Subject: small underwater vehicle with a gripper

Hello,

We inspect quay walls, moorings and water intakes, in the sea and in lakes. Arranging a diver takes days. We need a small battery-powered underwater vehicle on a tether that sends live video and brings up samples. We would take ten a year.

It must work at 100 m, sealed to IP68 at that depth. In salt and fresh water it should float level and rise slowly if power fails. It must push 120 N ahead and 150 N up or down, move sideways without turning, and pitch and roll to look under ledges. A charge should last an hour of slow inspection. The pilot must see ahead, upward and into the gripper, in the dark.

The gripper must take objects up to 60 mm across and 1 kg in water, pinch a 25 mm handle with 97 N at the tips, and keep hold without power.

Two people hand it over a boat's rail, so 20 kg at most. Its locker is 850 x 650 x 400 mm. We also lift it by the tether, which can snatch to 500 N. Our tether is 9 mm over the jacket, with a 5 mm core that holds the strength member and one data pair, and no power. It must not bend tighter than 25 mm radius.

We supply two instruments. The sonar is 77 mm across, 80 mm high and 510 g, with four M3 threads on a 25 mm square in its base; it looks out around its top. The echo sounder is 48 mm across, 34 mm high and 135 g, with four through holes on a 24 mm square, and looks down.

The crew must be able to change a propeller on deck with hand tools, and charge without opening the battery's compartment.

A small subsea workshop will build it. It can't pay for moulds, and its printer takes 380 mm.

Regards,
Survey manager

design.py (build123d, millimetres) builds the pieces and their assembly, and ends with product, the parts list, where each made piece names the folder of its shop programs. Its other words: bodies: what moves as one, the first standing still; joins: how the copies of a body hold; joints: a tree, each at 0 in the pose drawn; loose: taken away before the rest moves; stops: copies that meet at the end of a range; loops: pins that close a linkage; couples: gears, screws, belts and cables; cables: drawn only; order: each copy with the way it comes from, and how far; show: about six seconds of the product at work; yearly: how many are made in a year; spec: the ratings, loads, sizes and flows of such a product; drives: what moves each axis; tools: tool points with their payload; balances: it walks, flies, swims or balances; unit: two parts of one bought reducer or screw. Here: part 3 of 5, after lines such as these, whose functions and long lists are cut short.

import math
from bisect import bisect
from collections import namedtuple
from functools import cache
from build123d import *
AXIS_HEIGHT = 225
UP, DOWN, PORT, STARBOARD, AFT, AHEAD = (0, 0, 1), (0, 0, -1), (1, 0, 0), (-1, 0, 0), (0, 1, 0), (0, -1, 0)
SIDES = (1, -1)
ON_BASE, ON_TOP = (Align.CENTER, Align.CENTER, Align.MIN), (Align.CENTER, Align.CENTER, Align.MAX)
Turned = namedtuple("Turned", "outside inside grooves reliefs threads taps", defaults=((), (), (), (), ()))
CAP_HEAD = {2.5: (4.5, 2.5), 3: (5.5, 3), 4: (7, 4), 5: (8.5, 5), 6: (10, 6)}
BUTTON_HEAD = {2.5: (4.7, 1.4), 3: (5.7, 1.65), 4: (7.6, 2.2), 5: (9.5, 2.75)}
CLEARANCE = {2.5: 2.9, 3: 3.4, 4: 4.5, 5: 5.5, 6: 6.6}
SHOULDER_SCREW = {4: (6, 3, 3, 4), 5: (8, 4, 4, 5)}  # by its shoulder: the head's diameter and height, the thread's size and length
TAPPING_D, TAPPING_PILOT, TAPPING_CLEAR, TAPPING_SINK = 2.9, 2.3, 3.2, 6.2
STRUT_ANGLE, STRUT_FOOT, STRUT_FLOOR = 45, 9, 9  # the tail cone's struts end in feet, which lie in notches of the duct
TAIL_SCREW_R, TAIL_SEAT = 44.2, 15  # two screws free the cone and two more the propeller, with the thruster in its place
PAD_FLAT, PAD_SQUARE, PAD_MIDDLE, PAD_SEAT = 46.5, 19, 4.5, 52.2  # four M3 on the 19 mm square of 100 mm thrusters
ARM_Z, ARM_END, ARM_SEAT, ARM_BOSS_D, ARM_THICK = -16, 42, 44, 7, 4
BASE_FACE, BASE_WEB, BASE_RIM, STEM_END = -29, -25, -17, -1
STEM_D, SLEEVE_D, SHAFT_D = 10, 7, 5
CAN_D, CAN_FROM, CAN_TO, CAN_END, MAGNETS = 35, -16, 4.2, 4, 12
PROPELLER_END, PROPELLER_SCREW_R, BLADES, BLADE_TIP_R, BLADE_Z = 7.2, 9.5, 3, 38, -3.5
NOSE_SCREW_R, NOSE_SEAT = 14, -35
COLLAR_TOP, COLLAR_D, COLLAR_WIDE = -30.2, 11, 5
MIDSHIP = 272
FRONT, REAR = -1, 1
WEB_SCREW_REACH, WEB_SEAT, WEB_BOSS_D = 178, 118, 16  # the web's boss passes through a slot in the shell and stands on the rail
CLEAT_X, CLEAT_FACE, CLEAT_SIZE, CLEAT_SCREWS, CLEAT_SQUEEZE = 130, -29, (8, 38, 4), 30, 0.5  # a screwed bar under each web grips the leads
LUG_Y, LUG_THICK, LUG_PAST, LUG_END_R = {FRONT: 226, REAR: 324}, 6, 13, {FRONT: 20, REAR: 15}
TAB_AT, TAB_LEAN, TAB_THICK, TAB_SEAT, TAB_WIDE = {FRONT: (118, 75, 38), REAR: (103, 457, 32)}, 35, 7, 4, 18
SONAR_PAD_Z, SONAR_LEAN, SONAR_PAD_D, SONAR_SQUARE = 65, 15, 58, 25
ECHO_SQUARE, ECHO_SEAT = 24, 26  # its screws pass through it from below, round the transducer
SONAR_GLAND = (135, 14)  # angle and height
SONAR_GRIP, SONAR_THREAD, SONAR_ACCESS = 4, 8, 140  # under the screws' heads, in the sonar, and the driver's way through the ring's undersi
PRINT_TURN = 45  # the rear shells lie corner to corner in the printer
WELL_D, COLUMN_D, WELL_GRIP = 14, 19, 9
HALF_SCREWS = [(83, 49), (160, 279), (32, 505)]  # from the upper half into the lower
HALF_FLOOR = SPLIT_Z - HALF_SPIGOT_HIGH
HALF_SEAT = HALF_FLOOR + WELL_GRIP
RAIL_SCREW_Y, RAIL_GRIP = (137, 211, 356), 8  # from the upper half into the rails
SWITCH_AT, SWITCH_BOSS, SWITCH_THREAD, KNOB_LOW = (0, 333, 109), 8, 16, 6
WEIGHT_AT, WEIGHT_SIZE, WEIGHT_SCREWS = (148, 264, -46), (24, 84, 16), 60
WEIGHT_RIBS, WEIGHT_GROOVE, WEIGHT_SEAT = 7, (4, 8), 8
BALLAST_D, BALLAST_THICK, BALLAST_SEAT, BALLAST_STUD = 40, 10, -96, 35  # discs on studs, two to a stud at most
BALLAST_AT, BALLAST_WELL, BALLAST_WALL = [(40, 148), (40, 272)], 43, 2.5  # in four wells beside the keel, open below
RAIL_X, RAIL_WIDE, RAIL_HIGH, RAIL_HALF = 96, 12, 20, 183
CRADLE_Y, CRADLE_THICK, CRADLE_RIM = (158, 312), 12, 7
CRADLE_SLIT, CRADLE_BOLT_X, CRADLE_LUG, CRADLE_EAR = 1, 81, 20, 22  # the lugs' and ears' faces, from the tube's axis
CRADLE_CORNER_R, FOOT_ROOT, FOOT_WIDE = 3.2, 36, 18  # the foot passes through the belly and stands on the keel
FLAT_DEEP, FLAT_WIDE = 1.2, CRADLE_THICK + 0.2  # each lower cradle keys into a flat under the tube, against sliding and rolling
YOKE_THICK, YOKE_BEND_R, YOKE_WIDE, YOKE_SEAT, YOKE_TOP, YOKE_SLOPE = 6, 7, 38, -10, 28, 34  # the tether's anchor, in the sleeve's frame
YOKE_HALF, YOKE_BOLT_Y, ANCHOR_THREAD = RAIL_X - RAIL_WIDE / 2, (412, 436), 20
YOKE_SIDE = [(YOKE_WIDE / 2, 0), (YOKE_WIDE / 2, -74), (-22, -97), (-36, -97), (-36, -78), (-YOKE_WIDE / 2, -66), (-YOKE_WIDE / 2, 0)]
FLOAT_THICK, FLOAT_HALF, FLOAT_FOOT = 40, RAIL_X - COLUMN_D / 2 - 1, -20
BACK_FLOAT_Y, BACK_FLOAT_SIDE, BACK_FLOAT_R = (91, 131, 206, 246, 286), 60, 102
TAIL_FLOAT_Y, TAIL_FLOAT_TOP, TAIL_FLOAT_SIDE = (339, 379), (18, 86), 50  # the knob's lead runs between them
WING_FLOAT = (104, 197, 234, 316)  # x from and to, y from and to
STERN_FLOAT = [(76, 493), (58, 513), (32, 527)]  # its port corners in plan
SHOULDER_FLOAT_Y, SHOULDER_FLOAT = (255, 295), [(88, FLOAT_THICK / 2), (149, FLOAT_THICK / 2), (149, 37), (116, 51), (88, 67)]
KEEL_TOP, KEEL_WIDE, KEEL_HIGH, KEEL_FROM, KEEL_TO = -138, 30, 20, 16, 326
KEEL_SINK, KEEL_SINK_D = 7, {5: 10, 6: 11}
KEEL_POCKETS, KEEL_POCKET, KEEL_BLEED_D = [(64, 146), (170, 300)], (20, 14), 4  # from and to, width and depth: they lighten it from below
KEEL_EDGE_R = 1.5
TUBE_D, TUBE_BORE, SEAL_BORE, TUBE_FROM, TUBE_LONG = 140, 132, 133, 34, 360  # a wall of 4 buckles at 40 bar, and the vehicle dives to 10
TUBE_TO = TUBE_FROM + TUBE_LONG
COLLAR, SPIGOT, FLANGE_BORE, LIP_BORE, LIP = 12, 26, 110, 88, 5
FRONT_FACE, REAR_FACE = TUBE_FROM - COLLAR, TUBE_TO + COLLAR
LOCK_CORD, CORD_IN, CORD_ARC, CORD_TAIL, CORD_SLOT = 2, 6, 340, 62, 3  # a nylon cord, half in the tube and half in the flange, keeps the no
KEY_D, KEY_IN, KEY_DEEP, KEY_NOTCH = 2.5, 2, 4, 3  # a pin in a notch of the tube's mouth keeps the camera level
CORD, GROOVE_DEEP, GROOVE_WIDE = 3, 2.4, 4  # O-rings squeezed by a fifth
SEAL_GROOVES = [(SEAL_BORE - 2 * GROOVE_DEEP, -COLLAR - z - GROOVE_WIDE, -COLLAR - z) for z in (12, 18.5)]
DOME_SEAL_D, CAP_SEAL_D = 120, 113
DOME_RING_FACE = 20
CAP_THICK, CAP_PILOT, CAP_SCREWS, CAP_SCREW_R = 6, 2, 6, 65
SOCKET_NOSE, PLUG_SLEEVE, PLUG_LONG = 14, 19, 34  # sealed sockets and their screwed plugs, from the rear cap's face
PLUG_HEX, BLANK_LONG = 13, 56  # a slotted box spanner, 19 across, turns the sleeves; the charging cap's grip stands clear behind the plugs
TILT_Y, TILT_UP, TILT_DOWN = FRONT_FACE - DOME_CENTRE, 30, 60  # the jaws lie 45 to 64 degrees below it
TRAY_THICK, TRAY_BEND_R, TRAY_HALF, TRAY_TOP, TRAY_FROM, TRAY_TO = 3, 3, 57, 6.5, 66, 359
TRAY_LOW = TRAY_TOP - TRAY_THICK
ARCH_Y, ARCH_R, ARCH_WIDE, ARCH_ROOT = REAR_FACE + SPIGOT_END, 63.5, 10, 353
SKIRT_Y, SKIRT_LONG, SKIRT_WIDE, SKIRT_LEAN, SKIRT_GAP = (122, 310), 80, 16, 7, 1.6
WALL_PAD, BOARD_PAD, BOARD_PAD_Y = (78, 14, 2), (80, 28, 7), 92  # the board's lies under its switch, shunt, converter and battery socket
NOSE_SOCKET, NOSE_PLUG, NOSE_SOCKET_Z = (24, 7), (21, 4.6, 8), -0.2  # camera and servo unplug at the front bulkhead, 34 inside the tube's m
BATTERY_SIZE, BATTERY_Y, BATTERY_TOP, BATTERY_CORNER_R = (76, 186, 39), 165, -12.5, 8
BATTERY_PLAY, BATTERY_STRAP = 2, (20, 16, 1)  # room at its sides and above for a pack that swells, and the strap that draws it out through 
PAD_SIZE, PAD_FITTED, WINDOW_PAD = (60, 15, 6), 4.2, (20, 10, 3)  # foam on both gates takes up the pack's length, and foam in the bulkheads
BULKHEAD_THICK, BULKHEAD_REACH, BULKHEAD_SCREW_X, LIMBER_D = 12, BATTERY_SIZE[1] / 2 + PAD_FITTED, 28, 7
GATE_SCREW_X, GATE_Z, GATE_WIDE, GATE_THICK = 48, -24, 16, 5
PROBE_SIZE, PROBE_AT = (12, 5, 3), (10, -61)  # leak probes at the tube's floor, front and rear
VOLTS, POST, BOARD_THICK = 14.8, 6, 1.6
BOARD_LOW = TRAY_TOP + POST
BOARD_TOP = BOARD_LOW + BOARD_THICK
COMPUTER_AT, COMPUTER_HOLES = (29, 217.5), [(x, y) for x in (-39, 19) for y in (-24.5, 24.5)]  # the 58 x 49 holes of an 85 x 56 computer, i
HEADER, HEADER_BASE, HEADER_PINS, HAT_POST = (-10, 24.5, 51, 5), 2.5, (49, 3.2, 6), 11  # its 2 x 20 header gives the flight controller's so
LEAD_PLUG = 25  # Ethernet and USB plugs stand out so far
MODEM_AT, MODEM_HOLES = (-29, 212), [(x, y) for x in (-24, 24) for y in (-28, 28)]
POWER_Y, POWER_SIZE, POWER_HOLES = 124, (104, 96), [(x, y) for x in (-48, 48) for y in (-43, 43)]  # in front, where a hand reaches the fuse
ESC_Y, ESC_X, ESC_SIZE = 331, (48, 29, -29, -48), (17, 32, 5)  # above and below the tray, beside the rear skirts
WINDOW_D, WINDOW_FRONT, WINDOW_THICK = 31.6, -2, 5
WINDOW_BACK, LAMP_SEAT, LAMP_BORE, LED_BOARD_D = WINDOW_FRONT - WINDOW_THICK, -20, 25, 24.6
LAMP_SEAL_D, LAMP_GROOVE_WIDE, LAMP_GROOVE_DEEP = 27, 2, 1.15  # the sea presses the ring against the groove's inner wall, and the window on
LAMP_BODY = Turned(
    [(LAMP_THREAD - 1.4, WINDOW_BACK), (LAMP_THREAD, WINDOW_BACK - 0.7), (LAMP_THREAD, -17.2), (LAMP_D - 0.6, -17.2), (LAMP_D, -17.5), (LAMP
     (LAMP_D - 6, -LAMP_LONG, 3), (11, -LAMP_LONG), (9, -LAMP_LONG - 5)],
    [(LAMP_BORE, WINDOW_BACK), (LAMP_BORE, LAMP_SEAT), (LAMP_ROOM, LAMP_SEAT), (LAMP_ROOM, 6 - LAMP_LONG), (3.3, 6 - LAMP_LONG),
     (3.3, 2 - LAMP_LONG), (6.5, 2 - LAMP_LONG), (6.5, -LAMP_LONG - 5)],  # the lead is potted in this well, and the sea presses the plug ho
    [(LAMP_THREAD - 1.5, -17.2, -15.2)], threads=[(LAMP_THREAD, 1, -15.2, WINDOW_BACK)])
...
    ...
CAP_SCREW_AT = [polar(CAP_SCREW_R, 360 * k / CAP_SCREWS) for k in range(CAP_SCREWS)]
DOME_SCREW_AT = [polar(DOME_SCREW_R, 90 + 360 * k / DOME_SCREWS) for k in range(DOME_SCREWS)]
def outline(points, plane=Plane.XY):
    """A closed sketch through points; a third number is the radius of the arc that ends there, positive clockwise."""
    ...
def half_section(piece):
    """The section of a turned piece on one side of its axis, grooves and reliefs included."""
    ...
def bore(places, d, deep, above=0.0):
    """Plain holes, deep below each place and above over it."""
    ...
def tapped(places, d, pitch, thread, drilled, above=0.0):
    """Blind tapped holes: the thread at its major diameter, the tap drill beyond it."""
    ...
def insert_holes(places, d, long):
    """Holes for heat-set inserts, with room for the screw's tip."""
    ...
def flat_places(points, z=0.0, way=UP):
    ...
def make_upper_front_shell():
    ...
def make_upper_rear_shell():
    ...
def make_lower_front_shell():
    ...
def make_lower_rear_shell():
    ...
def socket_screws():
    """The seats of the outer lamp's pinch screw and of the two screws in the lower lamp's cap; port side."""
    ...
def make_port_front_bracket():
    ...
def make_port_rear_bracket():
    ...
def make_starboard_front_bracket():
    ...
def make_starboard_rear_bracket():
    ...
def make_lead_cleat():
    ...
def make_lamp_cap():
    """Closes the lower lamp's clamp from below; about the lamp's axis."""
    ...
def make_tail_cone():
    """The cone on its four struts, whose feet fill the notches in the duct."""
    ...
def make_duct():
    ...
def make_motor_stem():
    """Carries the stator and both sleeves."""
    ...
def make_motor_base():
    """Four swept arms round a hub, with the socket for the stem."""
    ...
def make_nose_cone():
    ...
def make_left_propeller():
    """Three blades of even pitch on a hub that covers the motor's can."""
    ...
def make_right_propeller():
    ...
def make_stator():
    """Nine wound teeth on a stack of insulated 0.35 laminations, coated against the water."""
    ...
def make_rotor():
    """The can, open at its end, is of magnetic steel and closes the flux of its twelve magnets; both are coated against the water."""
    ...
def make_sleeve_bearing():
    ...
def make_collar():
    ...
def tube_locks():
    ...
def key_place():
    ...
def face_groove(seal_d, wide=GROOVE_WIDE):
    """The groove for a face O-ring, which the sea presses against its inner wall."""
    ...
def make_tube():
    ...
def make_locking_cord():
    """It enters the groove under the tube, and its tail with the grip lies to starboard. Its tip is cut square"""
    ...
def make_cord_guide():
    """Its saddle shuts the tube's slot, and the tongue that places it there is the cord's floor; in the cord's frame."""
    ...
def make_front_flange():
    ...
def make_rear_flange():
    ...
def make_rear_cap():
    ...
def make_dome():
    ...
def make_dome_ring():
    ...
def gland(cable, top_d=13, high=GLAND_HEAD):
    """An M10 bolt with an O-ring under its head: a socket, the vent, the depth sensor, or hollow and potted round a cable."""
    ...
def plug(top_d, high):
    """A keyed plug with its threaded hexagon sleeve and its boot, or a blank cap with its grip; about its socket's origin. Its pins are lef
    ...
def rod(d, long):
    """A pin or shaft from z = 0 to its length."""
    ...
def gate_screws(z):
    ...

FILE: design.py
def make_bulkhead():
    """Carries the tray and one end of the battery on the tube's wall; y is up, and z = 0 the face that takes the gate."""
    wide, _, high = BATTERY_SIZE
    screws = [frame((k * BULKHEAD_SCREW_X, TRAY_LOW, -BULKHEAD_THICK / 2), AFT) for k in SIDES]
    with BuildPart() as bulkhead:
        with BuildSketch():
            Circle(TUBE_BORE / 2 - 0.3)
            with Locations((0, TRAY_LOW - 2.5)):
                Rectangle(200, 100, align=(Align.CENTER, Align.MAX), mode=Mode.INTERSECT)
                with GridLocations(2 * BULKHEAD_SCREW_X, 0, 2, 1):
                    Rectangle(10, 5)
            with Locations((0, NOSE_SOCKET_Z)):  # takes the nose's socket in front, and passes the camera's lead aft
                Rectangle(NOSE_SOCKET[0] + 0.4, NOSE_SOCKET[1], mode=Mode.SUBTRACT)
            with Locations((0, BATTERY_TOP - high)):
                RectangleRounded(wide + 2 * BATTERY_PLAY, high + BATTERY_PLAY, BATTERY_CORNER_R, align=(Align.CENTER, Align.MIN), mode=Mode.SUBTRACT)
            with Locations((0, -TUBE_BORE / 2)):  # a leak runs through to the probe
                Circle(LIMBER_D / 2, mode=Mode.SUBTRACT)
        extrude(amount=-BULKHEAD_THICK)
        chamfer([e for face in bulkhead.faces().filter_by(Plane.XY) for e in face.inner_wires()[0].edges()], 1)
        bore(screws, TAPPING_PILOT, 11.5)
        insert_holes(gate_screws(0), 3, 5)
    return bulkhead.part


def make_battery_gate():
    """The bar across a bulkhead that keeps the battery in."""
    with BuildPart() as gate:
        with BuildSketch():
            with Locations((0, GATE_Z)):
                SlotCenterToCenter(2 * GATE_SCREW_X, GATE_WIDE)
        extrude(amount=GATE_THICK)
        bore(gate_screws(GATE_THICK), CLEARANCE[3], GATE_THICK)
    return gate.part


def block(size):
    """A plain block on z = 0: foam pad, gap pad or leak probe."""
    with BuildPart() as part:
        Box(*size, align=ON_BASE)
    return part.part


def make_battery():
    with BuildPart() as pack:
        Box(*BATTERY_SIZE, align=ON_TOP)
        fillet(pack.edges().filter_by(Axis.Y), BATTERY_CORNER_R)
        with Locations((0, -BATTERY_SIZE[1] / 2, 4 - BATTERY_SIZE[2])):
            Box(*BATTERY_STRAP, align=(Align.CENTER, Align.MAX, Align.CENTER))
    return pack.part


def board(size, holes, parts=()):
    """A circuit board on z = 0, with its larger parts as (x, y, long, wide, high)."""
    with BuildPart() as part:
        with BuildSketch():
            RectangleRounded(*size, 3)
            with Locations(*holes):
                Circle(1.35, mode=Mode.SUBTRACT)
        extrude(amount=BOARD_THICK)
        for x, y, *sizes in parts:
            with Locations((x, y, BOARD_THICK)):
                Box(*sizes, align=ON_BASE)
    return part.part


def make_computer():
    ports, plugs = [(33, 18, 19, 16, 13.5), (34, -1, 17, 13, 15.5), (34, -19, 17, 13, 15.5)], [(42.5 + LEAD_PLUG / 2, 18, LEAD_PLUG, 14, 11), (42.5 + LEAD_PLUG / 2, -19, LEAD_PLUG, 15, 8)]
    return board((85, 56), COMPUTER_HOLES, [*ports, *plugs, (-13, 4, 15, 15, 9), (*HEADER, HEADER_BASE), (*HEADER[:2], *HEADER_PINS[:2], HEADER_BASE + HEADER_PINS[2])])


def make_flight_controller():
    """Plugged on the computer's header by the socket on its underside."""
    x, y, long, wide = HEADER
    with BuildPart() as controller:
        add(board((65, 56), [(a - x, b) for a, b in COMPUTER_HOLES], [(0, 22, 46, 8, 6), (0, -2, 8, 8, 1.5), (-14, -6, 5, 5, 1.2), (-28, 0, 6, 36, 6), (28, 0, 6, 36, 6)]))
        with Locations((0, y, HEADER_BASE - HAT_POST)):
            Box(long, wide, HAT_POST - HEADER_BASE, align=ON_BASE)
            Box(*HEADER_PINS, align=ON_BASE, mode=Mode.SUBTRACT)
    return controller.part


def make_modem():
    return board((56, 64), MODEM_HOLES, [(0, -9, 38, 26, 8), (-10, 22.5, 16, 19, 13.5), (-10, 32 + LEAD_PLUG / 2, 14, LEAD_PLUG, 11), (11, 27, 14, 9, 10)])


def make_power_board():
    return board(POWER_SIZE, POWER_HOLES)


def make_speed_controller():
    with BuildPart() as esc:
        Box(*ESC_SIZE, align=ON_BASE)
        fillet(esc.edges().filter_by(Axis.Y).group_by(Axis.Z)[-1], 1.5)
    return esc.part


def standoff(long):
    """An M2.5 hexagon post, tapped above, with a stud below."""
    with BuildPart() as post:
        with BuildSketch():
            RegularPolygon(2.25, 6, major_radius=False)
        extrude(amount=long)
        Cylinder(1.25, 5, align=ON_TOP)
        bore([Pos(0, 0, long)], 2.5, 5)
    return post.part


# ======================================================================== Frame, floats and weights

def rail_holes():
    """Along the rail from its middle: cradle screws, shell screws, web screws and the yoke's bolts."""
    return [y - MIDSHIP for y in CRADLE_Y], [y - MIDSHIP for y in RAIL_SCREW_Y], [end * WEB_SCREW_REACH for end in (FRONT, REAR)], [y - MIDSHIP for y in YOKE_BOLT_Y]


def make_rail():
    """One of the two bars that carry shell and brackets."""
    cradle_screws, shell_screws, web_screws, yoke_bolts = rail_holes()
    with BuildPart() as rail:
        Box(RAIL_WIDE, 2 * RAIL_HALF, RAIL_HIGH)
        bore(flat_places([(0, y) for y in cradle_screws], RAIL_HIGH / 2), 5, RAIL_HIGH)
        tapped(flat_places([(0, y) for y in shell_screws], RAIL_HIGH / 2), 4, 0.7, 10, 12)
        bore([frame((RAIL_WIDE / 2, y, 0), PORT) for y in web_screws], 5, RAIL_WIDE)
        bore([frame((RAIL_WIDE / 2, y, 0), PORT) for y in yoke_bolts], CLEARANCE[5], RAIL_WIDE)
    return rail.part


def yoke_holes():
    """The bolts' places on a foot, as (y, z) of the sleeve's frame."""
    return [tuple((tether_frame().inverse() * Pos(0, y, 0)).position)[1:] for y in YOKE_BOLT_Y]

def yoke_arch(inward):
    """All that lies under the yoke's outer face, or with inward under its inner one."""
    top, half = YOKE_TOP - inward * math.tan(math.radians(YOKE_SLOPE / 2)), YOKE_HALF - inward
    knee = YOKE_SEAT - inward - (half - top) * math.tan(math.radians(YOKE_SLOPE))
    port = [(top, YOKE_SEAT - inward), (half, knee), (half, -150)]
    with BuildSketch() as arch:
        add(outline(port + [(-x, z) for x, z in port[::-1]]))
        fillet(arch.vertices().filter_by_position(Axis.Y, knee - 1, 0), YOKE_BEND_R + YOKE_THICK - inward)
    return arch.sketch


def make_tether_yoke():
    """Spans the rails behind the housing, and takes the tether's pull past the shell."""
    with BuildPart() as yoke:
        with BuildSketch(Plane.XZ):
            add(yoke_arch(0))
            add(yoke_arch(YOKE_THICK), mode=Mode.SUBTRACT)
        extrude(amount=YOKE_WIDE, both=True)
        extrude(outline(YOKE_SIDE, Plane.YZ), YOKE_HALF + 1, both=True, mode=Mode.INTERSECT)
        bore([Pos(0, 0, YOKE_SEAT)], ANCHOR_THREAD + 0.5, YOKE_THICK)
        bore([frame((YOKE_HALF, y, z), PORT) for y, z in yoke_holes()], CLEARANCE[5], 2 * YOKE_HALF)
    return yoke.part


def cradle_outline(lower):
    """Half a clamp round the tube, its crown up. The lower half has an ear for each rail and a foot.."""
    rim, upward = TUBE_D / 2 + CRADLE_RIM, (Align.CENTER, Align.MIN)
    with BuildSketch() as cradle:
        Circle(rim)
        Rectangle(2 * RAIL_X - RAIL_WIDE - 2 * CRADLE_CORNER_R, CRADLE_EAR if lower else CRADLE_LUG, align=upward)
        if lower:
            foot = [(FOOT_ROOT / 2, TUBE_D / 2), (FOOT_WIDE / 2, TUBE_D / 2 + FOOT_ROOT), (FOOT_WIDE / 2, -KEEL_TOP)]
            add(outline(foot + [(-x, y) for x, y in foot[::-1]]))
            with Locations((0, RAIL_HIGH / 2)):
                Rectangle(2 * RAIL_X + RAIL_WIDE, CRADLE_EAR - RAIL_HIGH / 2, align=upward)
        with Locations((0, CRADLE_SLIT / 2)):
            Rectangle(300, 150, align=upward, mode=Mode.INTERSECT)
        fillet([v for v in cradle.vertices() if abs(math.hypot(v.X, v.Y) - rim) < 0.01 or abs(v.Y - RAIL_HIGH / 2) < 0.01 and abs(v.X) < RAIL_X], CRADLE_CORNER_R)
        with BuildSketch(mode=Mode.SUBTRACT) as seat:
            Circle(TUBE_D / 2)
            if lower:
                with Locations((0, TUBE_D / 2 - FLAT_DEEP)):
                    Rectangle(60, 5, align=upward, mode=Mode.SUBTRACT)
                fillet(seat.vertices().group_by(Axis.Y)[-1], 10)
    return cradle.sketch


def cradle_holes(x, face, way=AFT):
    return [frame((k * x, face, 0), way) for k in SIDES]


def cradle_half(lower):
    with BuildPart() as cradle:
        extrude(cradle_outline(lower), CRADLE_THICK / 2, both=True)
        if lower:
            tapped(cradle_holes(CRADLE_BOLT_X, CRADLE_SLIT / 2, AHEAD), 4, 0.7, 12, 14)
            bore(cradle_holes(RAIL_X, CRADLE_EAR), CLEARANCE[5], CRADLE_EAR)
            tapped([frame((0, -KEEL_TOP, 0), AFT)], 6, 1, 20, 23)
        else:
            bore(cradle_holes(CRADLE_BOLT_X, CRADLE_LUG), CLEARANCE[4], CRADLE_LUG)
    return cradle.part


def make_upper_cradle():
    return cradle_half(False)


def make_lower_cradle():
    return cradle_half(True)


def astride_tube(points):
    """A float's outline, cut to go over the tube from above."""
    with BuildSketch() as section:
        add(outline(points))
        Circle(TUBE_D / 2 + 0.1, mode=Mode.SUBTRACT)
        Rectangle(TUBE_D + 0.2, TUBE_D, align=(Align.CENTER, Align.MAX), mode=Mode.SUBTRACT)
    return section.sketch


def back_float_outline():
    return astride_tube([(-FLOAT_HALF, FLOAT_FOOT), (-FLOAT_HALF, BACK_FLOAT_SIDE), (FLOAT_HALF, BACK_FLOAT_SIDE, BACK_FLOAT_R), (FLOAT_HALF, FLOAT_FOOT)])


def tail_float_outline():
    return astride_tube([(TAIL_FLOAT_TOP[0], FLOAT_FOOT), TAIL_FLOAT_TOP, (FLOAT_HALF, TAIL_FLOAT_SIDE), (FLOAT_HALF, FLOAT_FOOT)])


def foam_slice(section):
    with BuildPart() as foam:
        extrude(section, FLOAT_THICK / 2, both=True)
    return foam.part


def make_back_float():
    """Sits on the tube."""
    return foam_slice(back_float_outline())


def make_tail_float():
    """Sits on the tube beside the knob."""
    return foam_slice(tail_float_outline())


def make_shoulder_float():
    """Sits on the wing's float."""
    return foam_slice(outline(SHOULDER_FLOAT))


def wing_float_outline():
    x0, x1, y0, y1 = WING_FLOAT
    x, y = HALF_SCREWS[1]
    with BuildSketch() as section:
        with Locations((x0 - x, y0 - y)):
            RectangleRounded(x1 - x0, y1 - y0, 6, align=(Align.MIN, Align.MIN))
        Circle(COLUMN_D / 2 + 0.1, mode=Mode.SUBTRACT)
    return section.sketch


def make_wing_float():
    """Sits on the column in the wing."""
    return foam_slice(wing_float_outline())


def stern_float_outline():
    x, y = HALF_SCREWS[2]
    with BuildSketch() as section:
        add(outline([(k * a, b - y) for k in SIDES for a, b in STERN_FLOAT[::k]]))
        with Locations(*[(k * x, -COLUMN_D / 2) for k in SIDES]):
            SlotCenterToCenter(COLUMN_D, COLUMN_D + 0.2, rotation=90, mode=Mode.SUBTRACT)
    return section.sketch


def make_stern_float():
    """Sits on the two columns in the tail."""
    return foam_slice(stern_float_outline())


def make_ballast_disc():
    return ring(BALLAST_D, CLEARANCE[5], BALLAST_THICK)


def keel_holes():
    """The places, as (x, y), of the hull's bolts and of the clamp's screws."""
    return [(0, y) for y in CRADLE_Y], [(k * CLAMP_SCREW_X, CLAMP_Y) for k in SIDES]


def keel_pockets():
    with BuildSketch(Plane.XY.offset(-KEEL_HIGH)) as pockets:
        for y0, y1 in KEEL_POCKETS:
            with Locations((0, y0)):
                RectangleRounded(KEEL_POCKET[0], y1 - y0, 7, align=(Align.CENTER, Align.MIN))
    return pockets.sketch


def keel_bleeds():
    return [(0, y - KEEL_POCKET[0] / 2) for _, y in KEEL_POCKETS]


def make_keel_bar():
    """The beam under the belly that carries the gripper; its top face is z = 0."""
    bolts, screws = keel_holes()
    with BuildPart() as keel:
        with Locations((0, KEEL_FROM, 0)):
            Box(KEEL_WIDE, KEEL_TO - KEEL_FROM, KEEL_HIGH, align=(Align.CENTER, Align.MIN, Align.MAX))
        fillet(keel.edges().filter_by(Axis.Y), KEEL_EDGE_R)
        extrude(keel_pockets(), KEEL_POCKET[1], mode=Mode.SUBTRACT)
        bore(flat_places(keel_bleeds()), KEEL_BLEED_D, KEEL_HIGH)
        for places, d in ((flat_places(bolts, -KEEL_HIGH, DOWN), 6), (flat_places(screws), 5)):
            bore(places, CLEARANCE[d], KEEL_HIGH)
            bore(places, KEEL_SINK_D[d], KEEL_SINK)
    return keel.part


def weight_grooves():
    pitch = WEIGHT_SIZE[1] / WEIGHT_RIBS
    return [pitch * (k + 1) - WEIGHT_SIZE[1] / 2 for k in range(WEIGHT_RIBS - 1)]


def make_trim_weight():
    """The ribbed block under a wing: steel to port, and aluminium to starboard, where the sonar weighs. z points down from its seat."""
    screws = [(0, k * WEIGHT_SCREWS / 2) for k in SIDES]
    with BuildPart() as weight:
        Box(*WEIGHT_SIZE, align=ON_BASE)
        with Locations(*[(0, y, WEIGHT_SIZE[2]) for y in weight_grooves()]):
            Box(WEIGHT_SIZE[0], *WEIGHT_GROOVE, align=ON_TOP, mode=Mode.SUBTRACT)
        bore(flat_places(screws, WEIGHT_SEAT), CLEARANCE[4], WEIGHT_SEAT)
        bore(flat_places(screws, WEIGHT_SEAT), 8, 0, WEIGHT_SIZE[2])
    return weight.part


# ======================================================================== Lamps, sensors and tether

def make_lamp_body():
    with BuildPart() as body:
        revolve(half_section(LAMP_BODY), Axis.Z)
        extrude(Pos(0, 0, WINDOW_BACK) * face_groove(LAMP_SEAL_D, LAMP_GROOVE_WIDE), -LAMP_GROOVE_DEEP, mode=Mode.SUBTRACT)
    return body.part


def make_lamp_bezel():
    with BuildPart() as bezel:
        revolve(half_section(LAMP_BEZEL), Axis.Z)
    return bezel.part


def make_reflector():
    with BuildPart() as reflector:
        revolve(half_section(REFLECTOR), Axis.Z)
    return reflector.part


def make_lamp_window():
    with BuildPart() as window:
        Cylinder(WINDOW_D / 2, WINDOW_THICK, align=ON_BASE)
    return window.part


def make_lamp_board():
    with BuildPart() as disc:
        Cylinder(LED_BOARD_D / 2, BOARD_THICK, align=ON_BASE)
    return disc.part


def make_scanning_sonar():
    with BuildPart() as sonar:
        revolve(half_section(Turned([(0, 80), (72, 80), (77, 77.5, 2.5), (77, 50), (73, 47), (67, 47), (67, 2), (63, 0, 2)])), Axis.Z)
        bore(flat_places(square(SONAR_SQUARE), 0, DOWN), 3, SONAR_THREAD)
        with Locations(radial(30, SONAR_GLAND[0], SONAR_GLAND[1])):
            Cylinder(6.5, 16, align=ON_BASE)
    return sonar.part


def make_echo_sounder():
    """z points down from its pad, x toward the hull."""
    with BuildPart() as sounder:
        revolve(half_section(Turned([(45, 34), (48, 32.5), (48, 26), (46, 25), (46, 0)])), Axis.Z)
        bore(flat_places(square(ECHO_SQUARE), ECHO_SEAT), CLEARANCE[3], ECHO_SEAT)
        bore(flat_places(square(ECHO_SQUARE), ECHO_SEAT), 6.4, 0, 10)
        with Locations(frame((20, 0, 18), PORT)):
            Cylinder(8, 8, align=ON_BASE)
            Cylinder(6, 17, align=ON_BASE)
    return sounder.part


def make_main_switch():
    """Its lead's plug passes its hole and its nut."""
    with BuildPart() as switch:
        revolve(half_section(Turned([(17, KNOB_LOW), (17, 2), (20, 2), (20, 0), (SWITCH_THREAD, 0), (SWITCH_THREAD, -17), (9, -17), (9, -19)])), Axis.Z)
    return switch.part


def make_switch_knob():
    with BuildPart() as knob:
        revolve(half_section(Turned([(17.5, 19), (19, 18.2), (19, KNOB_LOW)])), Axis.Z)
    return knob.part


def make_tether_boot():
    with BuildPart() as boot:
        revolve(half_section(Turned([(BOOT_TIP, BOOT_TOP), (BOOT_D, SLEEVE_TOP), (BOOT_D, BOOT_FLOOR)], [(TETHER_D + 0.1, BOOT_TOP), (TETHER_D + 0.1, BOOT_FLOOR)])), Axis.Z)
    return boot.part


def make_tether_sleeve():
    with BuildPart() as sleeve:
        revolve(half_section(TETHER_SLEEVE), Axis.Z)
    return sleeve.part


# ======================================================================== Gripper

def motor_screws():
    return [(k * MOTOR_SCREW_R, 0) for k in SIDES]


def dowel_places(radius, z=DOWEL_Z):
    return [radial(radius, angle, z) for angle in (90, 270)]


def mount_seats():
    return dowel_places(MOUNT_D / 2 - DOWEL_SUNK)


def cap_seats():
    return dowel_places(GRIPPER_D / 2 - DOWEL_SUNK, CAP_DOWEL_Z)


def make_gripper_head():
    pivots = [frame((k * PIVOT_X, PIVOT_SEAT, 0), AFT) for k in SIDES]
    with BuildPart() as head:
        revolve(half_section(GRIPPER_HEAD), Axis.Z)
        with Locations((0, 0, FORK_ROOT)):
            Box(GRIPPER_D, FORK, 50, align=ON_BASE, mode=Mode.SUBTRACT)
        bore(pivots, PIVOT_SINK_D, 0, 8)
        bore(pivots, PIVOT_D, PIVOT_SEAT)
        bore(pivots, SHOULDER_SCREW[PIVOT_D][2], 32)
        bore(mount_seats(), DOWEL_HOLE, 0, DOWEL_SUNK)
        bore(mount_seats(), 3, 6)
    return head.part


def make_gripper_barrel():
    with BuildPart() as barrel:
        revolve(half_section(BARREL), Axis.Z)
        bore(cap_seats(), DOWEL_HOLE, 0, DOWEL_SUNK)
    return barrel.part


def make_gripper_cap():
    with BuildPart() as cap:
        revolve(half_section(BARREL_CAP), Axis.Z)
        bore(cap_seats(), DOWEL_HOLE, 0, DOWEL_SUNK)
        tapped(cap_seats(), 3, 0.5, 5, 6)
    return cap.part


def make_push_rod():
    with BuildPart() as push_rod:
        revolve(half_section(ROD), Axis.Z)
        for k, align in ((1, Align.MIN), (-1, Align.MAX)):
            with Locations((0, k * CLEVIS_OUT / 2, TONGUE_ROOT)):
                Box(ROD_D, ROD_D, 30, align=(Align.CENTER, align, Align.MIN), mode=Mode.SUBTRACT)
        with Locations((0, 0, TONGUE_ROOT)):
            Box(ROD_D, CLEVIS_IN, 30, align=ON_BASE, mode=Mode.SUBTRACT)
        bore([frame((0, ROD_D / 2, PIN_SHUT), AFT)], PIN_D - 0.02, ROD_D)
    return push_rod.part


def make_coupling():
    with BuildPart() as coupling:
        revolve(half_section(COUPLING), Axis.Z)
        bore([radial(COUPLING_D / 2, 0, COUPLING_PIN_Z)], 2.98, COUPLING_D)
        bore([radial(COUPLING_D / 2, 90, SET_SCREW_Z)], 3, COUPLING_D / 2)
    return coupling.part


def make_motor_mount():
    """A cup, pegged on the head's stub, that carries the gearmotor and keeps the bearing in."""
    with BuildPart() as mount:
        revolve(half_section(MOTOR_MOUNT), Axis.Z)
        bore(flat_places(motor_screws(), MOUNT_FLOOR), CLEARANCE[3], MOUNT_WALL)
        bore(mount_seats(), DOWEL_HOLE, 0, DOWEL_SUNK)
        bore([radial(MOUNT_D / 2, 90, SET_SCREW_Z)], 5, 5)  # for the key of the coupling's screw
    return mount.part


def make_gearmotor():
    with BuildPart() as motor:
        revolve(half_section(Turned([(7, 2.5), (7, 0), (25, 0), (25, -23), (24.4, -23), (24.4, -MOTOR_LONG)], [(4.1, 2.5), (4.1, -5), (0, -5), (0, -MOTOR_LONG)])), Axis.Z)
        with Locations((0, 0, -MOTOR_LONG)):
            Cylinder(3.5, MOTOR_BOSS, align=ON_TOP)
        bore(flat_places(motor_screws()), 3, 6)
        with Locations(*flat_places([(k * MOTOR_TAG_R, 0) for k in SIDES], -MOTOR_LONG)):
            Box(*MOTOR_TAG, align=ON_TOP)
    return motor.part


def make_gearmotor_shaft():
    with BuildPart() as shaft:
        with Locations((0, 0, -5)):
            Cylinder(1.99, 17.5, align=ON_BASE)
        with Locations((0, 1.5, 4)):
            Box(4, 2, 10, align=(Align.CENTER, Align.MIN, Align.MIN), mode=Mode.SUBTRACT)
    return shaft.part


def make_lead_screw():
    """Its collar pushes on the bearing to open the jaws; the pin of the coupling pulls on it to shut them."""
    with BuildPart() as screw:
        revolve(half_section(Turned([(SCREW_D - 2, SCREW_TIP), (SCREW_D - 0.1, SCREW_TIP - 1), (SCREW_D - 0.1, SCREW_COLLAR), (INNER_LAND, SCREW_COLLAR), (INNER_LAND, THRUST_SEAT),
                                     (SCREW_D, THRUST_SEAT), (SCREW_D, HEAD_END + 0.3), (SCREW_D - 0.03, HEAD_END), (SCREW_D - 0.03, COUPLING_FLOOR + 1), (SCREW_D - 1, COUPLING_FLOOR + 0.5)])), Axis.Z)
        bore([radial(SCREW_D / 2, 0, COUPLING_PIN_Z)], 3.03, SCREW_D)
    return screw.part


def make_lead_nut():
    with BuildPart() as part:
        Cylinder(NUT_D / 2, NUT_LONG, align=ON_BASE)
        Cylinder(ROD_D / 2 - 0.5, NUT_FLANGE, align=ON_TOP)
        Hole(SCREW_D / 2)
    return part.part


def ring(outer, inner, wide):
    """A plain ring on z = 0: washer, bush or bearing race."""
    with BuildPart() as part:
        Cylinder(outer / 2, wide, align=ON_BASE)
        Hole(inner / 2)
    return part.part


def make_gripper_board():
    with BuildPart() as disc:
        Cylinder(DRIVER_D / 2, BOARD_THICK, align=ON_BASE)
        bore(flat_places([(k * MOTOR_TAG_R, 0) for k in SIDES], BOARD_THICK), TAG_HOLE, BOARD_THICK)
    return disc.part


def along_slot(along, outboard=0.0):
    """A place on the shut port jaw, from where the pin stands in its slot."""
    return Pos(*SLOT_SHUT) * Rot(0, 0, -SLOT_ANGLE) * Pos(outboard, along)


def jaw_outlines():
    """In plan, as (x, z) of the shut port jaw: the finger, the finger with its tail, and the slot for the shoe."""
    (wide, long), (inboard, outboard, end_wall), slope = SHOE, TAIL_WALLS, math.tan(math.radians(SLOT_ANGLE))
    corners = [tuple(along_slot(-OVERTRAVEL - long / 2 - end_wall, across).position)[:2] for across in (-wide / 2 - inboard, wide / 2 + outboard)]
    (x0, z0), inner_x = corners[0], PIVOT_X - JAW_BOSS_R
    with BuildSketch() as finger:
        add(outline([(PIVOT_X + JAW_BOSS_R, 0), (24, 50, -150), (5, JAW_TIP, -62), (0, JAW_TIP), (0, JAW_TIP - 9), (*JAW_HOLLOW, 48), (PIVOT_X - JAW_BOSS_R, 13, 80), (PIVOT_X - JAW_BOSS_R, 0),
                     (PIVOT_X + JAW_BOSS_R, 0, -JAW_BOSS_R)]))
    with BuildSketch() as whole:
        add(outline([(PIVOT_X + JAW_BOSS_R, 0), (inner_x, 0), (inner_x, z0 + (inner_x - x0) / slope), *corners, TAIL_HEEL]))
        add(finger.sketch)
        fillet(whole.vertices().filter_by_position(Axis.Y, 2 * PIN_SHUT, 1), TAIL_R)
    with BuildSketch() as slot:
        with Locations(along_slot((SLOT_LONG - OVERTRAVEL) / 2)):
            RectangleRounded(wide + 0.1, SLOT_LONG + OVERTRAVEL + long, SHOE_R)
    return finger.sketch, whole.sketch, slot.sketch


def tooth_outline():
    """The starboard jaw's middle tooth, which passes between the port jaw's prongs."""
    return outline([(2, JAW_TIP), (-TOOTH_PAST, JAW_TIP), (-TOOTH_PAST, JAW_TIP - 4), (2, JAW_TIP - 11)])


def jaw(prongs):
    """Lying flat: the port jaw with two prongs and two tails, or the starboard one with a tooth and one tail."""
    finger, whole, slot = jaw_outlines()
    with BuildPart() as part:
        extrude(whole, (JAW_HIGH if prongs else MIDDLE_TAIL) / 2, both=True)
        if prongs:
            with Locations((PIVOT_X, 0, 0)):
                Box(60, 60, JAW_HIGH - 2 * OUTER_TAIL, align=(Align.MAX, Align.MAX, Align.CENTER), mode=Mode.SUBTRACT)
            with Locations((PIVOT_X, -JAW_BOSS_R, 0)):
                Box(60, 60, JAW_HIGH - 2 * OUTER_TAIL, align=(Align.MIN, Align.MAX, Align.CENTER), mode=Mode.SUBTRACT)
        extrude(finger, JAW_HIGH / 2, both=True)
        extrude(slot, JAW_HIGH, both=True, mode=Mode.SUBTRACT)
        bore([Pos(PIVOT_X, 0, JAW_HIGH / 2)], PIVOT_D + 0.05, JAW_HIGH)
        for k in SIDES:
            along, up = polar(1, TAPER_ANGLE)
            split(bisect_by=Plane((0, TAPER_FROM, k * JAW_HIGH / 2), z_dir=(0, up, k * along)), keep=Keep.BOTTOM)
        if prongs:
            with Locations((0, PRONG_FROM, 0)):
                Box(80, 60, PRONG_GAP, align=(Align.CENTER, Align.MIN, Align.CENTER), mode=Mode.SUBTRACT)
        else:
            extrude(tooth_outline(), TOOTH_HIGH / 2, both=True)
    return part.part


def make_port_jaw():
    return jaw(True)


def make_starboard_jaw():
    return jaw(False)


def shoe(thick):
    """Turns on the jaws' pin and slides in a tail's slot."""
    with BuildPart() as part:
        with BuildSketch():
            RectangleRounded(*SHOE, SHOE_R)
            Circle((PIN_D + 0.05) / 2, mode=Mode.SUBTRACT)
        extrude(amount=thick / 2, both=True)
    return part.part


def make_thick_shoe():
    return shoe(MIDDLE_TAIL)


def make_thin_shoe():
    return shoe(OUTER_TAIL)


def shoulder_screw(d, long):
    across, high, size, thread = SHOULDER_SCREW[d]
    with BuildPart() as screw:
        revolve(half_section(Turned([(across - 1, high), (across, high - 0.5), (across, 0), (d - 0.02, 0), (d - 0.02, -long), (size, -long), (size, -long - thread)])), Axis.Z)
        with BuildSketch(Plane.XY.offset(high)):
            RegularPolygon(0.3 * d, 6, major_radius=False)
        extrude(amount=-0.6 * high, mode=Mode.SUBTRACT)
    return screw.part


def make_gripper_clamp():
    pinch = frame((PINCH_X, PINCH_SEAT, 0), AHEAD)
    with BuildPart() as clamp:
        extrude(outline(CLAMP_OUTLINE), CLAMP_LONG / 2, both=True)
        Hole(GRIPPER_D / 2)
        Box(40, CLAMP_SLIT, CLAMP_LONG, align=(Align.MAX, Align.CENTER, Align.CENTER), mode=Mode.SUBTRACT)
        bore([frame((k * CLAMP_SCREW_X, CLAMP_TOP, 0), AFT) for k in SIDES], 5, 14)
        bore([pinch], 8, 0, 20)
        bore([pinch], CLEARANCE[4], -PINCH_SEAT)
        bore([pinch], 4, 30)
    return clamp.part


def make_stone():
    """The sample in the jaws."""
    with BuildPart() as stone:
        for z, y, wide, long in STONE_ROWS:
            with BuildSketch(Plane.XY.offset(z)):
                Polygon(*[(a * wide * STONE_HALF, y + b * long) for a, b in STONE_SECTION], align=None)
        loft(ruled=True)
    return stone.part


# ======================================================================== Standard parts; screws, nuts and pins are A4 stainless steel

def socket_screw(d, long, head):
    """A screw with a hexagon socket; head is the outside of its head, from the top."""
    top = head[0][1]
    with BuildPart() as screw:
        revolve(half_section(Turned([*head, (d, min(head[-1][1], 0)), (d, 0.12 * d - long), (0.76 * d, -long)])), Axis.Z)
        with BuildSketch(Plane.XY.offset(top)):
            RegularPolygon(0.33 * d, 6, major_radius=False)
        extrude(amount=-0.55 * top, mode=Mode.SUBTRACT)
    return screw.part


def cap_screw(d, long):
    across, high = CAP_HEAD[d]
    return socket_screw(d, long, [(0.9 * across, high), (across, 0.9 * high), (across, 0)])


def button_screw(d, long):
    across, high = BUTTON_HEAD[d]
    return socket_screw(d, long, [(0.85 * d, high), (across, 0.15 * high, across * 0.6), (across, 0)])


def tapping_screw(d, long):
    across, high = 1.9 * d, 0.83 * d
    with BuildPart() as screw:
        revolve(half_section(Turned([(0.65 * across, high), (across, 0.55 * high), (across, 0), (d, 0), (d, 0.8 * d - long), (0.2 * d, -long)])), Axis.Z)
        with Locations((0, 0, high)):
            for turn in (0, 90):
                Box(d, 0.22 * d, 0.5 * high, rotation=(0, 0, turn), align=ON_TOP, mode=Mode.SUBTRACT)
    return screw.part


def set_screw(d, long):
    with BuildPart() as screw:
        Cylinder(d / 2, long, align=ON_TOP)
        chamfer(screw.edges().sort_by(Axis.Z)[0], 0.12 * d)
    return screw.part


def nut(d, across_flats, high):
    with BuildPart() as part:
        with BuildSketch():
            RegularPolygon(across_flats / 2, 6, major_radius=False)
            Circle(d / 2, mode=Mode.SUBTRACT)
        extrude(amount=high)
    return part.part


def lock_nut():
    """M5, with its nylon ring."""
    with BuildPart() as part:
        add(nut(5, 8, 4.7))
        Cylinder(3.7, 6.2, align=ON_BASE)
        Hole(2.5)
    return part.part


def insert(d, long):
    with BuildPart() as part:
        Cylinder((d + 1) / 2, long, align=ON_TOP)
        Hole(d / 2)
    return part.part


def o_ring(inner, cord):
    with BuildPart() as part:
        Torus((inner + cord) / 2, cord / 2)
    return part.part


# ======================================================================== Where everything stands

HULL = Pos(0, 0, AXIS_HEIGHT)
FLIP = Rot(180, 0, 0)
ENDS = (FRONT, REAR)
CORNERS = [(end, side) for end in ENDS for side in SIDES]
THRUSTER_KEYS = [(kind, end, side) for end, side in CORNERS for kind in ("level", "upright")]
THRUSTERS = [HULL * (ring_frame if kind == "level" else guard_frame)(end, side) for kind, end, side in THRUSTER_KEYS]
RIGHT_HANDED = [(end * side > 0) == (kind == "level") for kind, end, side in THRUSTER_KEYS]
FRONT_END, REAR_END = HULL * frame((0, FRONT_FACE, 0), AHEAD, PORT), HULL * frame((0, REAR_FACE, 0), AFT, STARBOARD)
TUBE_PLACE = HULL * frame((0, TUBE_TO, 0), AHEAD, PORT)
CAMERA = HULL * Pos(0, TILT_Y, 0)
LAMP_KEYS = [(which, side) for side in SIDES for which in ("outer", "lower")]
LAMPS = [HULL * place for side in SIDES for place in lamp_frames(side)]
GRIPPER = HULL * frame(GRIPPER_AT, AHEAD, PORT)
DRIVER = GRIPPER * Pos(0, 0, DRIVER_Z) * FLIP

ROD_OUT = rod_travel(JAW_POSE)
ROD_PLACE = GRIPPER * Pos(0, 0, ROD_OUT)
JAWS = [GRIPPER * frame((0, 0, 0), (0, -side, 0), (side, 0, 0)) * Pos(PIVOT_X, 0) * Rot(0, 0, -JAW_POSE) * Pos(-PIVOT_X, 0) for side in SIDES]
SHOE_OUT = math.dist(SLOT_SHUT, in_jaw(0, PIN_SHUT + ROD_OUT, JAW_POSE))
SHOES = [jaw_place * along_slot(SHOE_OUT) * Pos(0, 0, k * (JAW_HIGH - OUTER_TAIL) / 2) for jaw_place, k in ((JAWS[1], 0), (JAWS[0], -1), (JAWS[0], 1))]  # middle, upper, lower
CLAMP = HULL * frame((0, CLAMP_Y, GRIPPER_AT[2]), AHEAD, PORT)
SONAR, ECHO, TETHER, SWITCH = HULL * sonar_frame(-1), HULL * echo_frame(), HULL * tether_frame(), HULL * frame(SWITCH_AT)
WEIGHTS = [HULL * frame((side * WEIGHT_AT[0], *WEIGHT_AT[1:]), DOWN, PORT) for side in SIDES]
ESC_FACES = {1: TRAY_TOP, -1: TRAY_LOW}
ESCS = [HULL * frame((x, ESC_Y, z), (0, 0, way), PORT) for way, z in ESC_FACES.items() for x in ESC_X]
# Each kind of lead has a key of its own, so that no plug fits a socket of other volts or pins: poles, and the sockets of that kind.
CONNECTORS = {
    "Power": ("3 x 25 A, key A", [key for key in GLANDS if key[0] == "thruster"]), "Signal": ("3 x 5 A, key B", [*(key for key in GLANDS if key[0] == "lamp"), "gripper"]),
    "Sonar": ("4 x 5 A, key C", ["sonar"]), "Sounder": ("4 x 5 A, key D", ["echo"]), "Tether": ("2 x 5 A, key E", ["tether"]), "Switch": ("2 x 5 A, key F", ["switch"]),
}
COMPUTER = HULL * Pos(*COMPUTER_AT, BOARD_LOW) * Rot(0, 0, 90)
CONTROLLER, MODEM = COMPUTER * Pos(HEADER[0], 0, BOARD_THICK + HAT_POST), HULL * Pos(*MODEM_AT, BOARD_LOW)
HAT_LOW = BOARD_TOP + HAT_POST
BULKHEADS = [HULL * frame((0, BATTERY_Y + end * BULKHEAD_REACH, 0), (0, end, 0), (-end, 0, 0)) for end in ENDS]
PROBES = [HULL * frame((PROBE_AT[0], y, PROBE_AT[1]), facing, PORT) for y, facing in ((BATTERY_Y - BULKHEAD_REACH + BULKHEAD_THICK, AFT), (ARCH_Y, AHEAD))]
STUDS = [HULL * frame((side * x, y, BALLAST_SEAT), DOWN) for x, y in BALLAST_AT for side in SIDES]
CLEATS = [HULL * cleat_frame(*c) for c in CORNERS]
SKIRTS = [HULL * skirt_frame(y, side) for y in SKIRT_Y for side in SIDES]
NOSE_LINK = BULKHEADS[0] * Pos(0, NOSE_SOCKET_Z, 1.7)
CORD_PLACE = FRONT_END * Pos(0, 0, -COLLAR - CORD_IN)
YOKE_BOLTS = [HULL * frame((side * (RAIL_X + RAIL_WIDE / 2), y, 0), (side, 0, 0), AFT) for side in SIDES for y in YOKE_BOLT_Y]


def on_cap(x, z, height=CAP_THICK):
    return REAR_END * Pos(-x, z, height)


def sockets(kind):
    return [on_cap(*GLANDS[key]) for key in CONNECTORS[kind][1]]


def mirrored(place, side):
    """The place on the port side, or its image to starboard."""
    (x, y, z), (a, b, c) = place.position, Plane(place).z_dir
    return HULL * frame((side * x, y, z), (side * a, b, c))


def both_sides(points, z, way=UP):
    return [HULL * frame((side * x, y, z), way) for x, y in points for side in SIDES]


def in_hull(points, z, way=UP):
    return [HULL * p for p in flat_places(points, z, way)]


if __name__ == "__main__":
    duct, motor_base, nose_cone, stator, rotor = make_duct(), make_motor_base(), make_nose_cone(), make_stator(), make_rotor()
    right_propeller, left_propeller, sleeve, collar, shaft = make_right_propeller(), make_left_propeller(), make_sleeve_bearing(), make_collar(), rod(SHAFT_D, 40)
    tapping = {long: tapping_screw(TAPPING_D, long) for long in (9.5, 13, 16)}
    small_tapping = tapping_screw(2.2, 6.5)
    button = {size: button_screw(*size) for size in ((2.5, 6), (3, 6), (3, 8), (3, 10), (4, 10), (5, 16), (5, 25))}
    cap = {size: cap_screw(*size) for size in ((2.5, 10), (3, 4), (3, 10), (3, 30), (4, 12), (4, 14), (4, 16), (4, 30), (5, 20), (5, 25), (6, 30))}
    inserts = {d: insert(d, long) for d, long in ((2.5, 4), (3, 4), (4, 6), (5, 8))}
    grub = {long: set_screw(3, long) for long in (3, 5)}
    cap_socket, lead_plug, m5_nut, rod_ring = gland(0, 10, SOCKET_NOSE), plug(8, PLUG_LONG), lock_nut(), o_ring(ROD_D, 2)
    gland_ring, gland_nut, main_ring, post, tall_post = o_ring(11, 1.5), nut(10, 16, 5), o_ring(128, CORD), standoff(POST), standoff(HAT_POST)
    lamp_body, lamp_bezel, reflector, window, lamp_board, lamp_ring = make_lamp_body(), make_lamp_bezel(), make_reflector(), make_lamp_window(), make_lamp_board(), o_ring(LAMP_SEAL_D, 1.5)
    lamp_cap, rail, upper_cradle, lower_cradle, back_float, wing_float = make_lamp_cap(), make_rail(), make_upper_cradle(), make_lower_cradle(), make_back_float(), make_wing_float()
    esc, bulkhead, gate, pivot_screw, plug_ring = make_speed_controller(), make_bulkhead(), make_battery_gate(), shoulder_screw(PIVOT_D, PIVOT_LONG), o_ring(27, 2)
    tail_float, shoulder_float, ballast_disc, ballast_stud = make_tail_float(), make_shoulder_float(), make_ballast_disc(), set_screw(5, BALLAST_STUD)
    m4_washer, m5_washer, gate_pad, window_pad, probe, thin_shoe = ring(9, 4.3, 0.8), ring(10, 5.3, 1), block(PAD_SIZE), block(WINDOW_PAD), block(PROBE_SIZE), make_thin_shoe()
    tail_cone, motor_stem, cleat, wall_pad = make_tail_cone(), make_motor_stem(), make_lead_cleat(), block(WALL_PAD)
    half_screws = [(side * x, y) for x, y in HALF_SCREWS for side in SIDES]
    pinch, *cap_screws = socket_screws()

    assembly = Compound(children=[
        HULL * make_upper_front_shell(),  # Upper front shell-1
        HULL * Rot(0, -PRINT_TURN, 0) * make_upper_rear_shell(),  # Upper rear shell-1
        HULL * make_lower_front_shell(),  # Lower front shell-1
        HULL * Rot(0, -PRINT_TURN, 0) * make_lower_rear_shell(),  # Lower rear shell-1
        *[p * inserts[4] for p in in_hull(half_screws, HALF_FLOOR)],  # Shell insert
        *[p * m4_washer for p in in_hull(half_screws, HALF_SEAT)],  # Shell washer
        *[p * cap[4, 16] for p in in_hull(half_screws, HALF_SEAT + 0.8)],  # Shell screw
        *[p * m4_washer for p in both_sides([(RAIL_X, y) for y in RAIL_SCREW_Y], RAIL_HIGH / 2 + RAIL_GRIP)],  # Rail washer
        *[p * cap[4, 16] for p in both_sides([(RAIL_X, y) for y in RAIL_SCREW_Y], RAIL_HIGH / 2 + RAIL_GRIP + 0.8)],  # Rail screw
        *[HULL * Pos(side * RAIL_X, MIDSHIP) * rail for side in SIDES],  # Rail
        *[HULL * frame((0, y, 0), AHEAD, PORT) * upper_cradle for y in CRADLE_Y],  # Upper cradle
        *[HULL * frame((0, y, 0), AFT, PORT) * lower_cradle for y in CRADLE_Y],  # Lower cradle
        *[p * cap[4, 30] for p in both_sides([(CRADLE_BOLT_X, y) for y in CRADLE_Y], CRADLE_LUG)],  # Cradle bolt
        *[p * cap[5, 25] for p in both_sides([(RAIL_X, y) for y in CRADLE_Y], -CRADLE_EAR, DOWN)],  # Cradle screw
        TETHER * make_tether_yoke(),  # Tether yoke-1
        *[p * button[5, 25] for p in YOKE_BOLTS],  # Yoke bolt
        *[p * Pos(0, 0, -RAIL_WIDE - YOKE_THICK) * FLIP * m5_nut for p in YOKE_BOLTS],  # Yoke nut
        *[HULL * frame((0, y, 0), AHEAD, PORT) * back_float for y in BACK_FLOAT_Y],  # Back float
        *[HULL * frame((0, y, 0), (0, -side, 0), (side, 0, 0)) * tail_float for y in TAIL_FLOAT_Y for side in SIDES],  # Tail float
        *[HULL * frame((0, y, 0), (0, -side, 0), (side, 0, 0)) * shoulder_float for y in SHOULDER_FLOAT_Y for side in SIDES],  # Shoulder float
        *[HULL * frame((side * HALF_SCREWS[1][0], HALF_SCREWS[1][1], 0), (0, 0, side), (side, 0, 0)) * wing_float for side in SIDES],  # Wing float
        HULL * Pos(0, HALF_SCREWS[2][1]) * make_stern_float(),  # Stern float-1
        WEIGHTS[0] * make_trim_weight(),  # Trim weight-1
        WEIGHTS[1] * make_trim_weight(),  # Light trim weight-1
        *[w * Pos(0, k * WEIGHT_SCREWS / 2) * inserts[4] for w in WEIGHTS for k in SIDES],  # Weight insert
        *[w * Pos(0, k * WEIGHT_SCREWS / 2, WEIGHT_SEAT) * cap[4, 14] for w in WEIGHTS for k in SIDES],  # Weight screw
        *[p * inserts[5] for p in STUDS],  # Ballast insert
        *[p * Pos(0, 0, BALLAST_STUD - 8) * ballast_stud for p in STUDS],  # Ballast stud
        *[p * ballast_disc for p in STUDS],  # Ballast disc
        *[p * Pos(0, 0, BALLAST_THICK) * m5_nut for p in STUDS],  # Ballast nut
        HULL * Pos(0, 0, KEEL_TOP) * make_keel_bar(),  # Keel bar-1
        *[p * cap[6, 30] for p in in_hull(keel_holes()[0], KEEL_TOP - KEEL_HIGH + KEEL_SINK, DOWN)],  # Keel bolt
        SWITCH * make_main_switch(),  # Main switch-1
        SWITCH * make_switch_knob(),  # Switch knob-1
        SWITCH * Pos(0, 0, -SWITCH_BOSS) * FLIP * nut(SWITCH_THREAD, 24, 8),  # Switch nut-1
        TETHER * make_tether_sleeve(),  # Tether sleeve-1
        TETHER * make_tether_boot(),  # Tether boot-1
        TETHER * Pos(0, 0, YOKE_SEAT - YOKE_THICK) * FLIP * nut(ANCHOR_THREAD, 30, 10),  # Tether nut-1

        HULL * make_port_front_bracket(),  # Port front bracket-1
        HULL * make_starboard_front_bracket(),  # Starboard front bracket-1
        HULL * make_port_rear_bracket(),  # Port rear bracket-1
        HULL * make_starboard_rear_bracket(),  # Starboard rear bracket-1
        *[HULL * lug_frame(*c) * inserts[5] for c in CORNERS],  # Lug insert
        *[HULL * lug_frame(*c) * Pos(0, 0, LUG_THICK) * m5_washer for c in CORNERS],  # Lug washer
        *[HULL * lug_frame(*c) * Pos(0, 0, LUG_THICK + 1) * button[5, 16] for c in CORNERS],  # Lug screw
        *[HULL * tab_frame(*c) * inserts[4] for c in CORNERS],  # Tab insert
        *[HULL * tab_frame(*c) * Pos(0, 0, TAB_SEAT) * button[4, 10] for c in CORNERS],  # Tab screw
        *[HULL * web_frame(*c) * m5_washer for c in CORNERS],  # Web washer
        *[HULL * web_frame(*c) * Pos(0, 0, 1) * cap[5, 25] for c in CORNERS],  # Web screw
        *[p * cleat for p in CLEATS],  # Lead cleat
        *[c * p * tapping[13] for c in CLEATS for p in cleat_screws(CLEAT_SIZE[2])],  # Cleat screw

        *[t * duct for t in THRUSTERS],  # Duct
        *[t * tail_cone for t in THRUSTERS],  # Tail cone
        *[t * p * inserts[2.5] for t in THRUSTERS for p in tail_screws(STRUT_FLOOR)],  # Tail insert
        *[t * p * cap[2.5, 10] for t in THRUSTERS for p in tail_screws(TAIL_SEAT)],  # Tail screw
        *[t * motor_base for t in THRUSTERS],  # Motor base
        *[t * motor_stem for t in THRUSTERS],  # Motor stem
        *[t * nose_cone for t in THRUSTERS],  # Nose cone
        *[t * stator for t in THRUSTERS],  # Stator
        *[t * rotor for t in THRUSTERS],  # Rotor
        *[t * right_propeller for t, right in zip(THRUSTERS, RIGHT_HANDED) if right],  # Right propeller
        *[t * left_propeller for t, right in zip(THRUSTERS, RIGHT_HANDED) if not right],  # Left propeller
        *[t * Pos(0, 0, CAN_TO) * FLIP * shaft for t in THRUSTERS],  # Thruster shaft
        *[t * p * sleeve for t in THRUSTERS for p in (Pos(0, 0, BASE_FACE) * FLIP, Pos(0, 0, STEM_END))],  # Sleeve bearing
        *[t * Pos(0, 0, COLLAR_TOP) * collar for t in THRUSTERS],  # Shaft collar
        *[t * radial(COLLAR_D / 2, 0, COLLAR_TOP - COLLAR_WIDE / 2) * grub[3] for t in THRUSTERS],  # Collar screw
        *[t * Pos(k * PROPELLER_SCREW_R, 0, PROPELLER_END) * button[3, 6] for t in THRUSTERS for k in SIDES],  # Propeller screw
        *[t * Pos(0, k * NOSE_SCREW_R, NOSE_SEAT) * FLIP * tapping[16] for t in THRUSTERS for k in SIDES],  # Nose screw
        *[t * radial(ARM_SEAT, 90 * k, ARM_Z) * tapping[9.5] for t in THRUSTERS for k in range(4)],  # Arm screw
        *[t * p * inserts[3] for t in THRUSTERS for p in pad_screws(PAD_FLAT)],  # Pad insert
        *[t * p * button[3, 10] for t in THRUSTERS for p in pad_screws(PAD_SEAT)],  # Pad screw

        *[p * lamp_body for p in LAMPS],  # Lamp body
        *[p * Pos(0, 0, LAMP_SEAT) * lamp_board for p in LAMPS],  # Lamp board
        *[p * reflector for p in LAMPS],  # Reflector
        *[p * Pos(0, 0, WINDOW_BACK - LAMP_GROOVE_DEEP / 2) * lamp_ring for p in LAMPS],  # Lamp O-ring
        *[p * Pos(0, 0, WINDOW_BACK) * window for p in LAMPS],  # Lamp window
        *[p * lamp_bezel for p in LAMPS],  # Lamp bezel
        *[HULL * saddle_frame(side) * lamp_cap for side in SIDES],  # Lamp cap
        *[mirrored(p, side) * tapping[16] for side in SIDES for p in (pinch, *cap_screws)],  # Lamp screw
        SONAR * make_scanning_sonar(),  # Scanning sonar-1
        *[SONAR * Pos(x, y, -SONAR_GRIP) * FLIP * cap[3, 10] for x, y in square(SONAR_SQUARE)],  # Sonar screw
        ECHO * make_echo_sounder(),  # Echo sounder-1
        *[ECHO * Pos(x, y) * inserts[3] for x, y in square(ECHO_SQUARE)],  # Echo sounder insert
        *[ECHO * Pos(x, y, ECHO_SEAT) * cap[3, 30] for x, y in square(ECHO_SQUARE)],  # Echo sounder screw

        TUBE_PLACE * make_tube(),  # Tube-1
        FRONT_END * make_front_flange(),  # Front flange-1
        REAR_END * make_rear_flange(),  # Rear flange-1
        *[p * Pos(0, 0, (low + high) / 2) * main_ring for p in (FRONT_END, REAR_END) for _, low, high in SEAL_GROOVES],  # Flange O-ring
        *[TUBE_PLACE * p * button[3, 8] for p in tube_locks()],  # Lock screw
        CORD_PLACE * make_locking_cord(),  # Locking cord-1
        CORD_PLACE * make_cord_guide(),  # Cord guide-1
        FRONT_END * key_place() * Pos(0, 0, -KEY_DEEP) * rod(KEY_D, 6),  # Nose key-1
        FRONT_END * Pos(0, 0, -GROOVE_DEEP / 2) * o_ring(DOME_SEAL_D, CORD),  # Dome O-ring-1
        FRONT_END * make_dome(),  # Dome-1
        FRONT_END * make_dome_ring(),  # Dome ring-1
        *[FRONT_END * Pos(x, y, DOME_RING_FACE) * m4_washer for x, y in DOME_SCREW_AT],  # Dome washer
        *[FRONT_END * Pos(x, y, DOME_RING_FACE + 0.8) * cap[4, 30] for x, y in DOME_SCREW_AT],  # Dome screw
        REAR_END * Pos(0, 0, -GROOVE_DEEP / 2) * o_ring(CAP_SEAL_D, CORD),  # Cap O-ring-1
        REAR_END * make_rear_cap(),  # Rear cap-1
        *[REAR_END * Pos(x, y, CAP_THICK) * cap[4, 12] for x, y in CAP_SCREW_AT],  # Cap screw
        *[p * cap_socket for p in sockets("Power")],  # Power socket
        *[p * lead_plug for p in sockets("Power")],  # Power plug
        *[p * cap_socket for p in sockets("Signal")],  # Signal socket
        *[p * lead_plug for p in sockets("Signal")],  # Signal plug
        *[p * cap_socket for p in sockets("Sonar")],  # Sonar socket
        *[p * lead_plug for p in sockets("Sonar")],  # Sonar plug
        *[p * cap_socket for p in sockets("Sounder")],  # Sounder socket
        *[p * lead_plug for p in sockets("Sounder")],  # Sounder plug
        *[p * cap_socket for p in sockets("Tether")],  # Tether socket
        *[p * lead_plug for p in sockets("Tether")],  # Tether plug
        *[p * cap_socket for p in sockets("Switch")],  # Switch socket
        *[p * lead_plug for p in sockets("Switch")],  # Switch plug
        on_cap(*GLANDS["charge"]) * cap_socket,  # Charging socket-1
        on_cap(*GLANDS["charge"]) * plug(PLUG_HEX - 0.4, BLANK_LONG),  # Charging cap-1
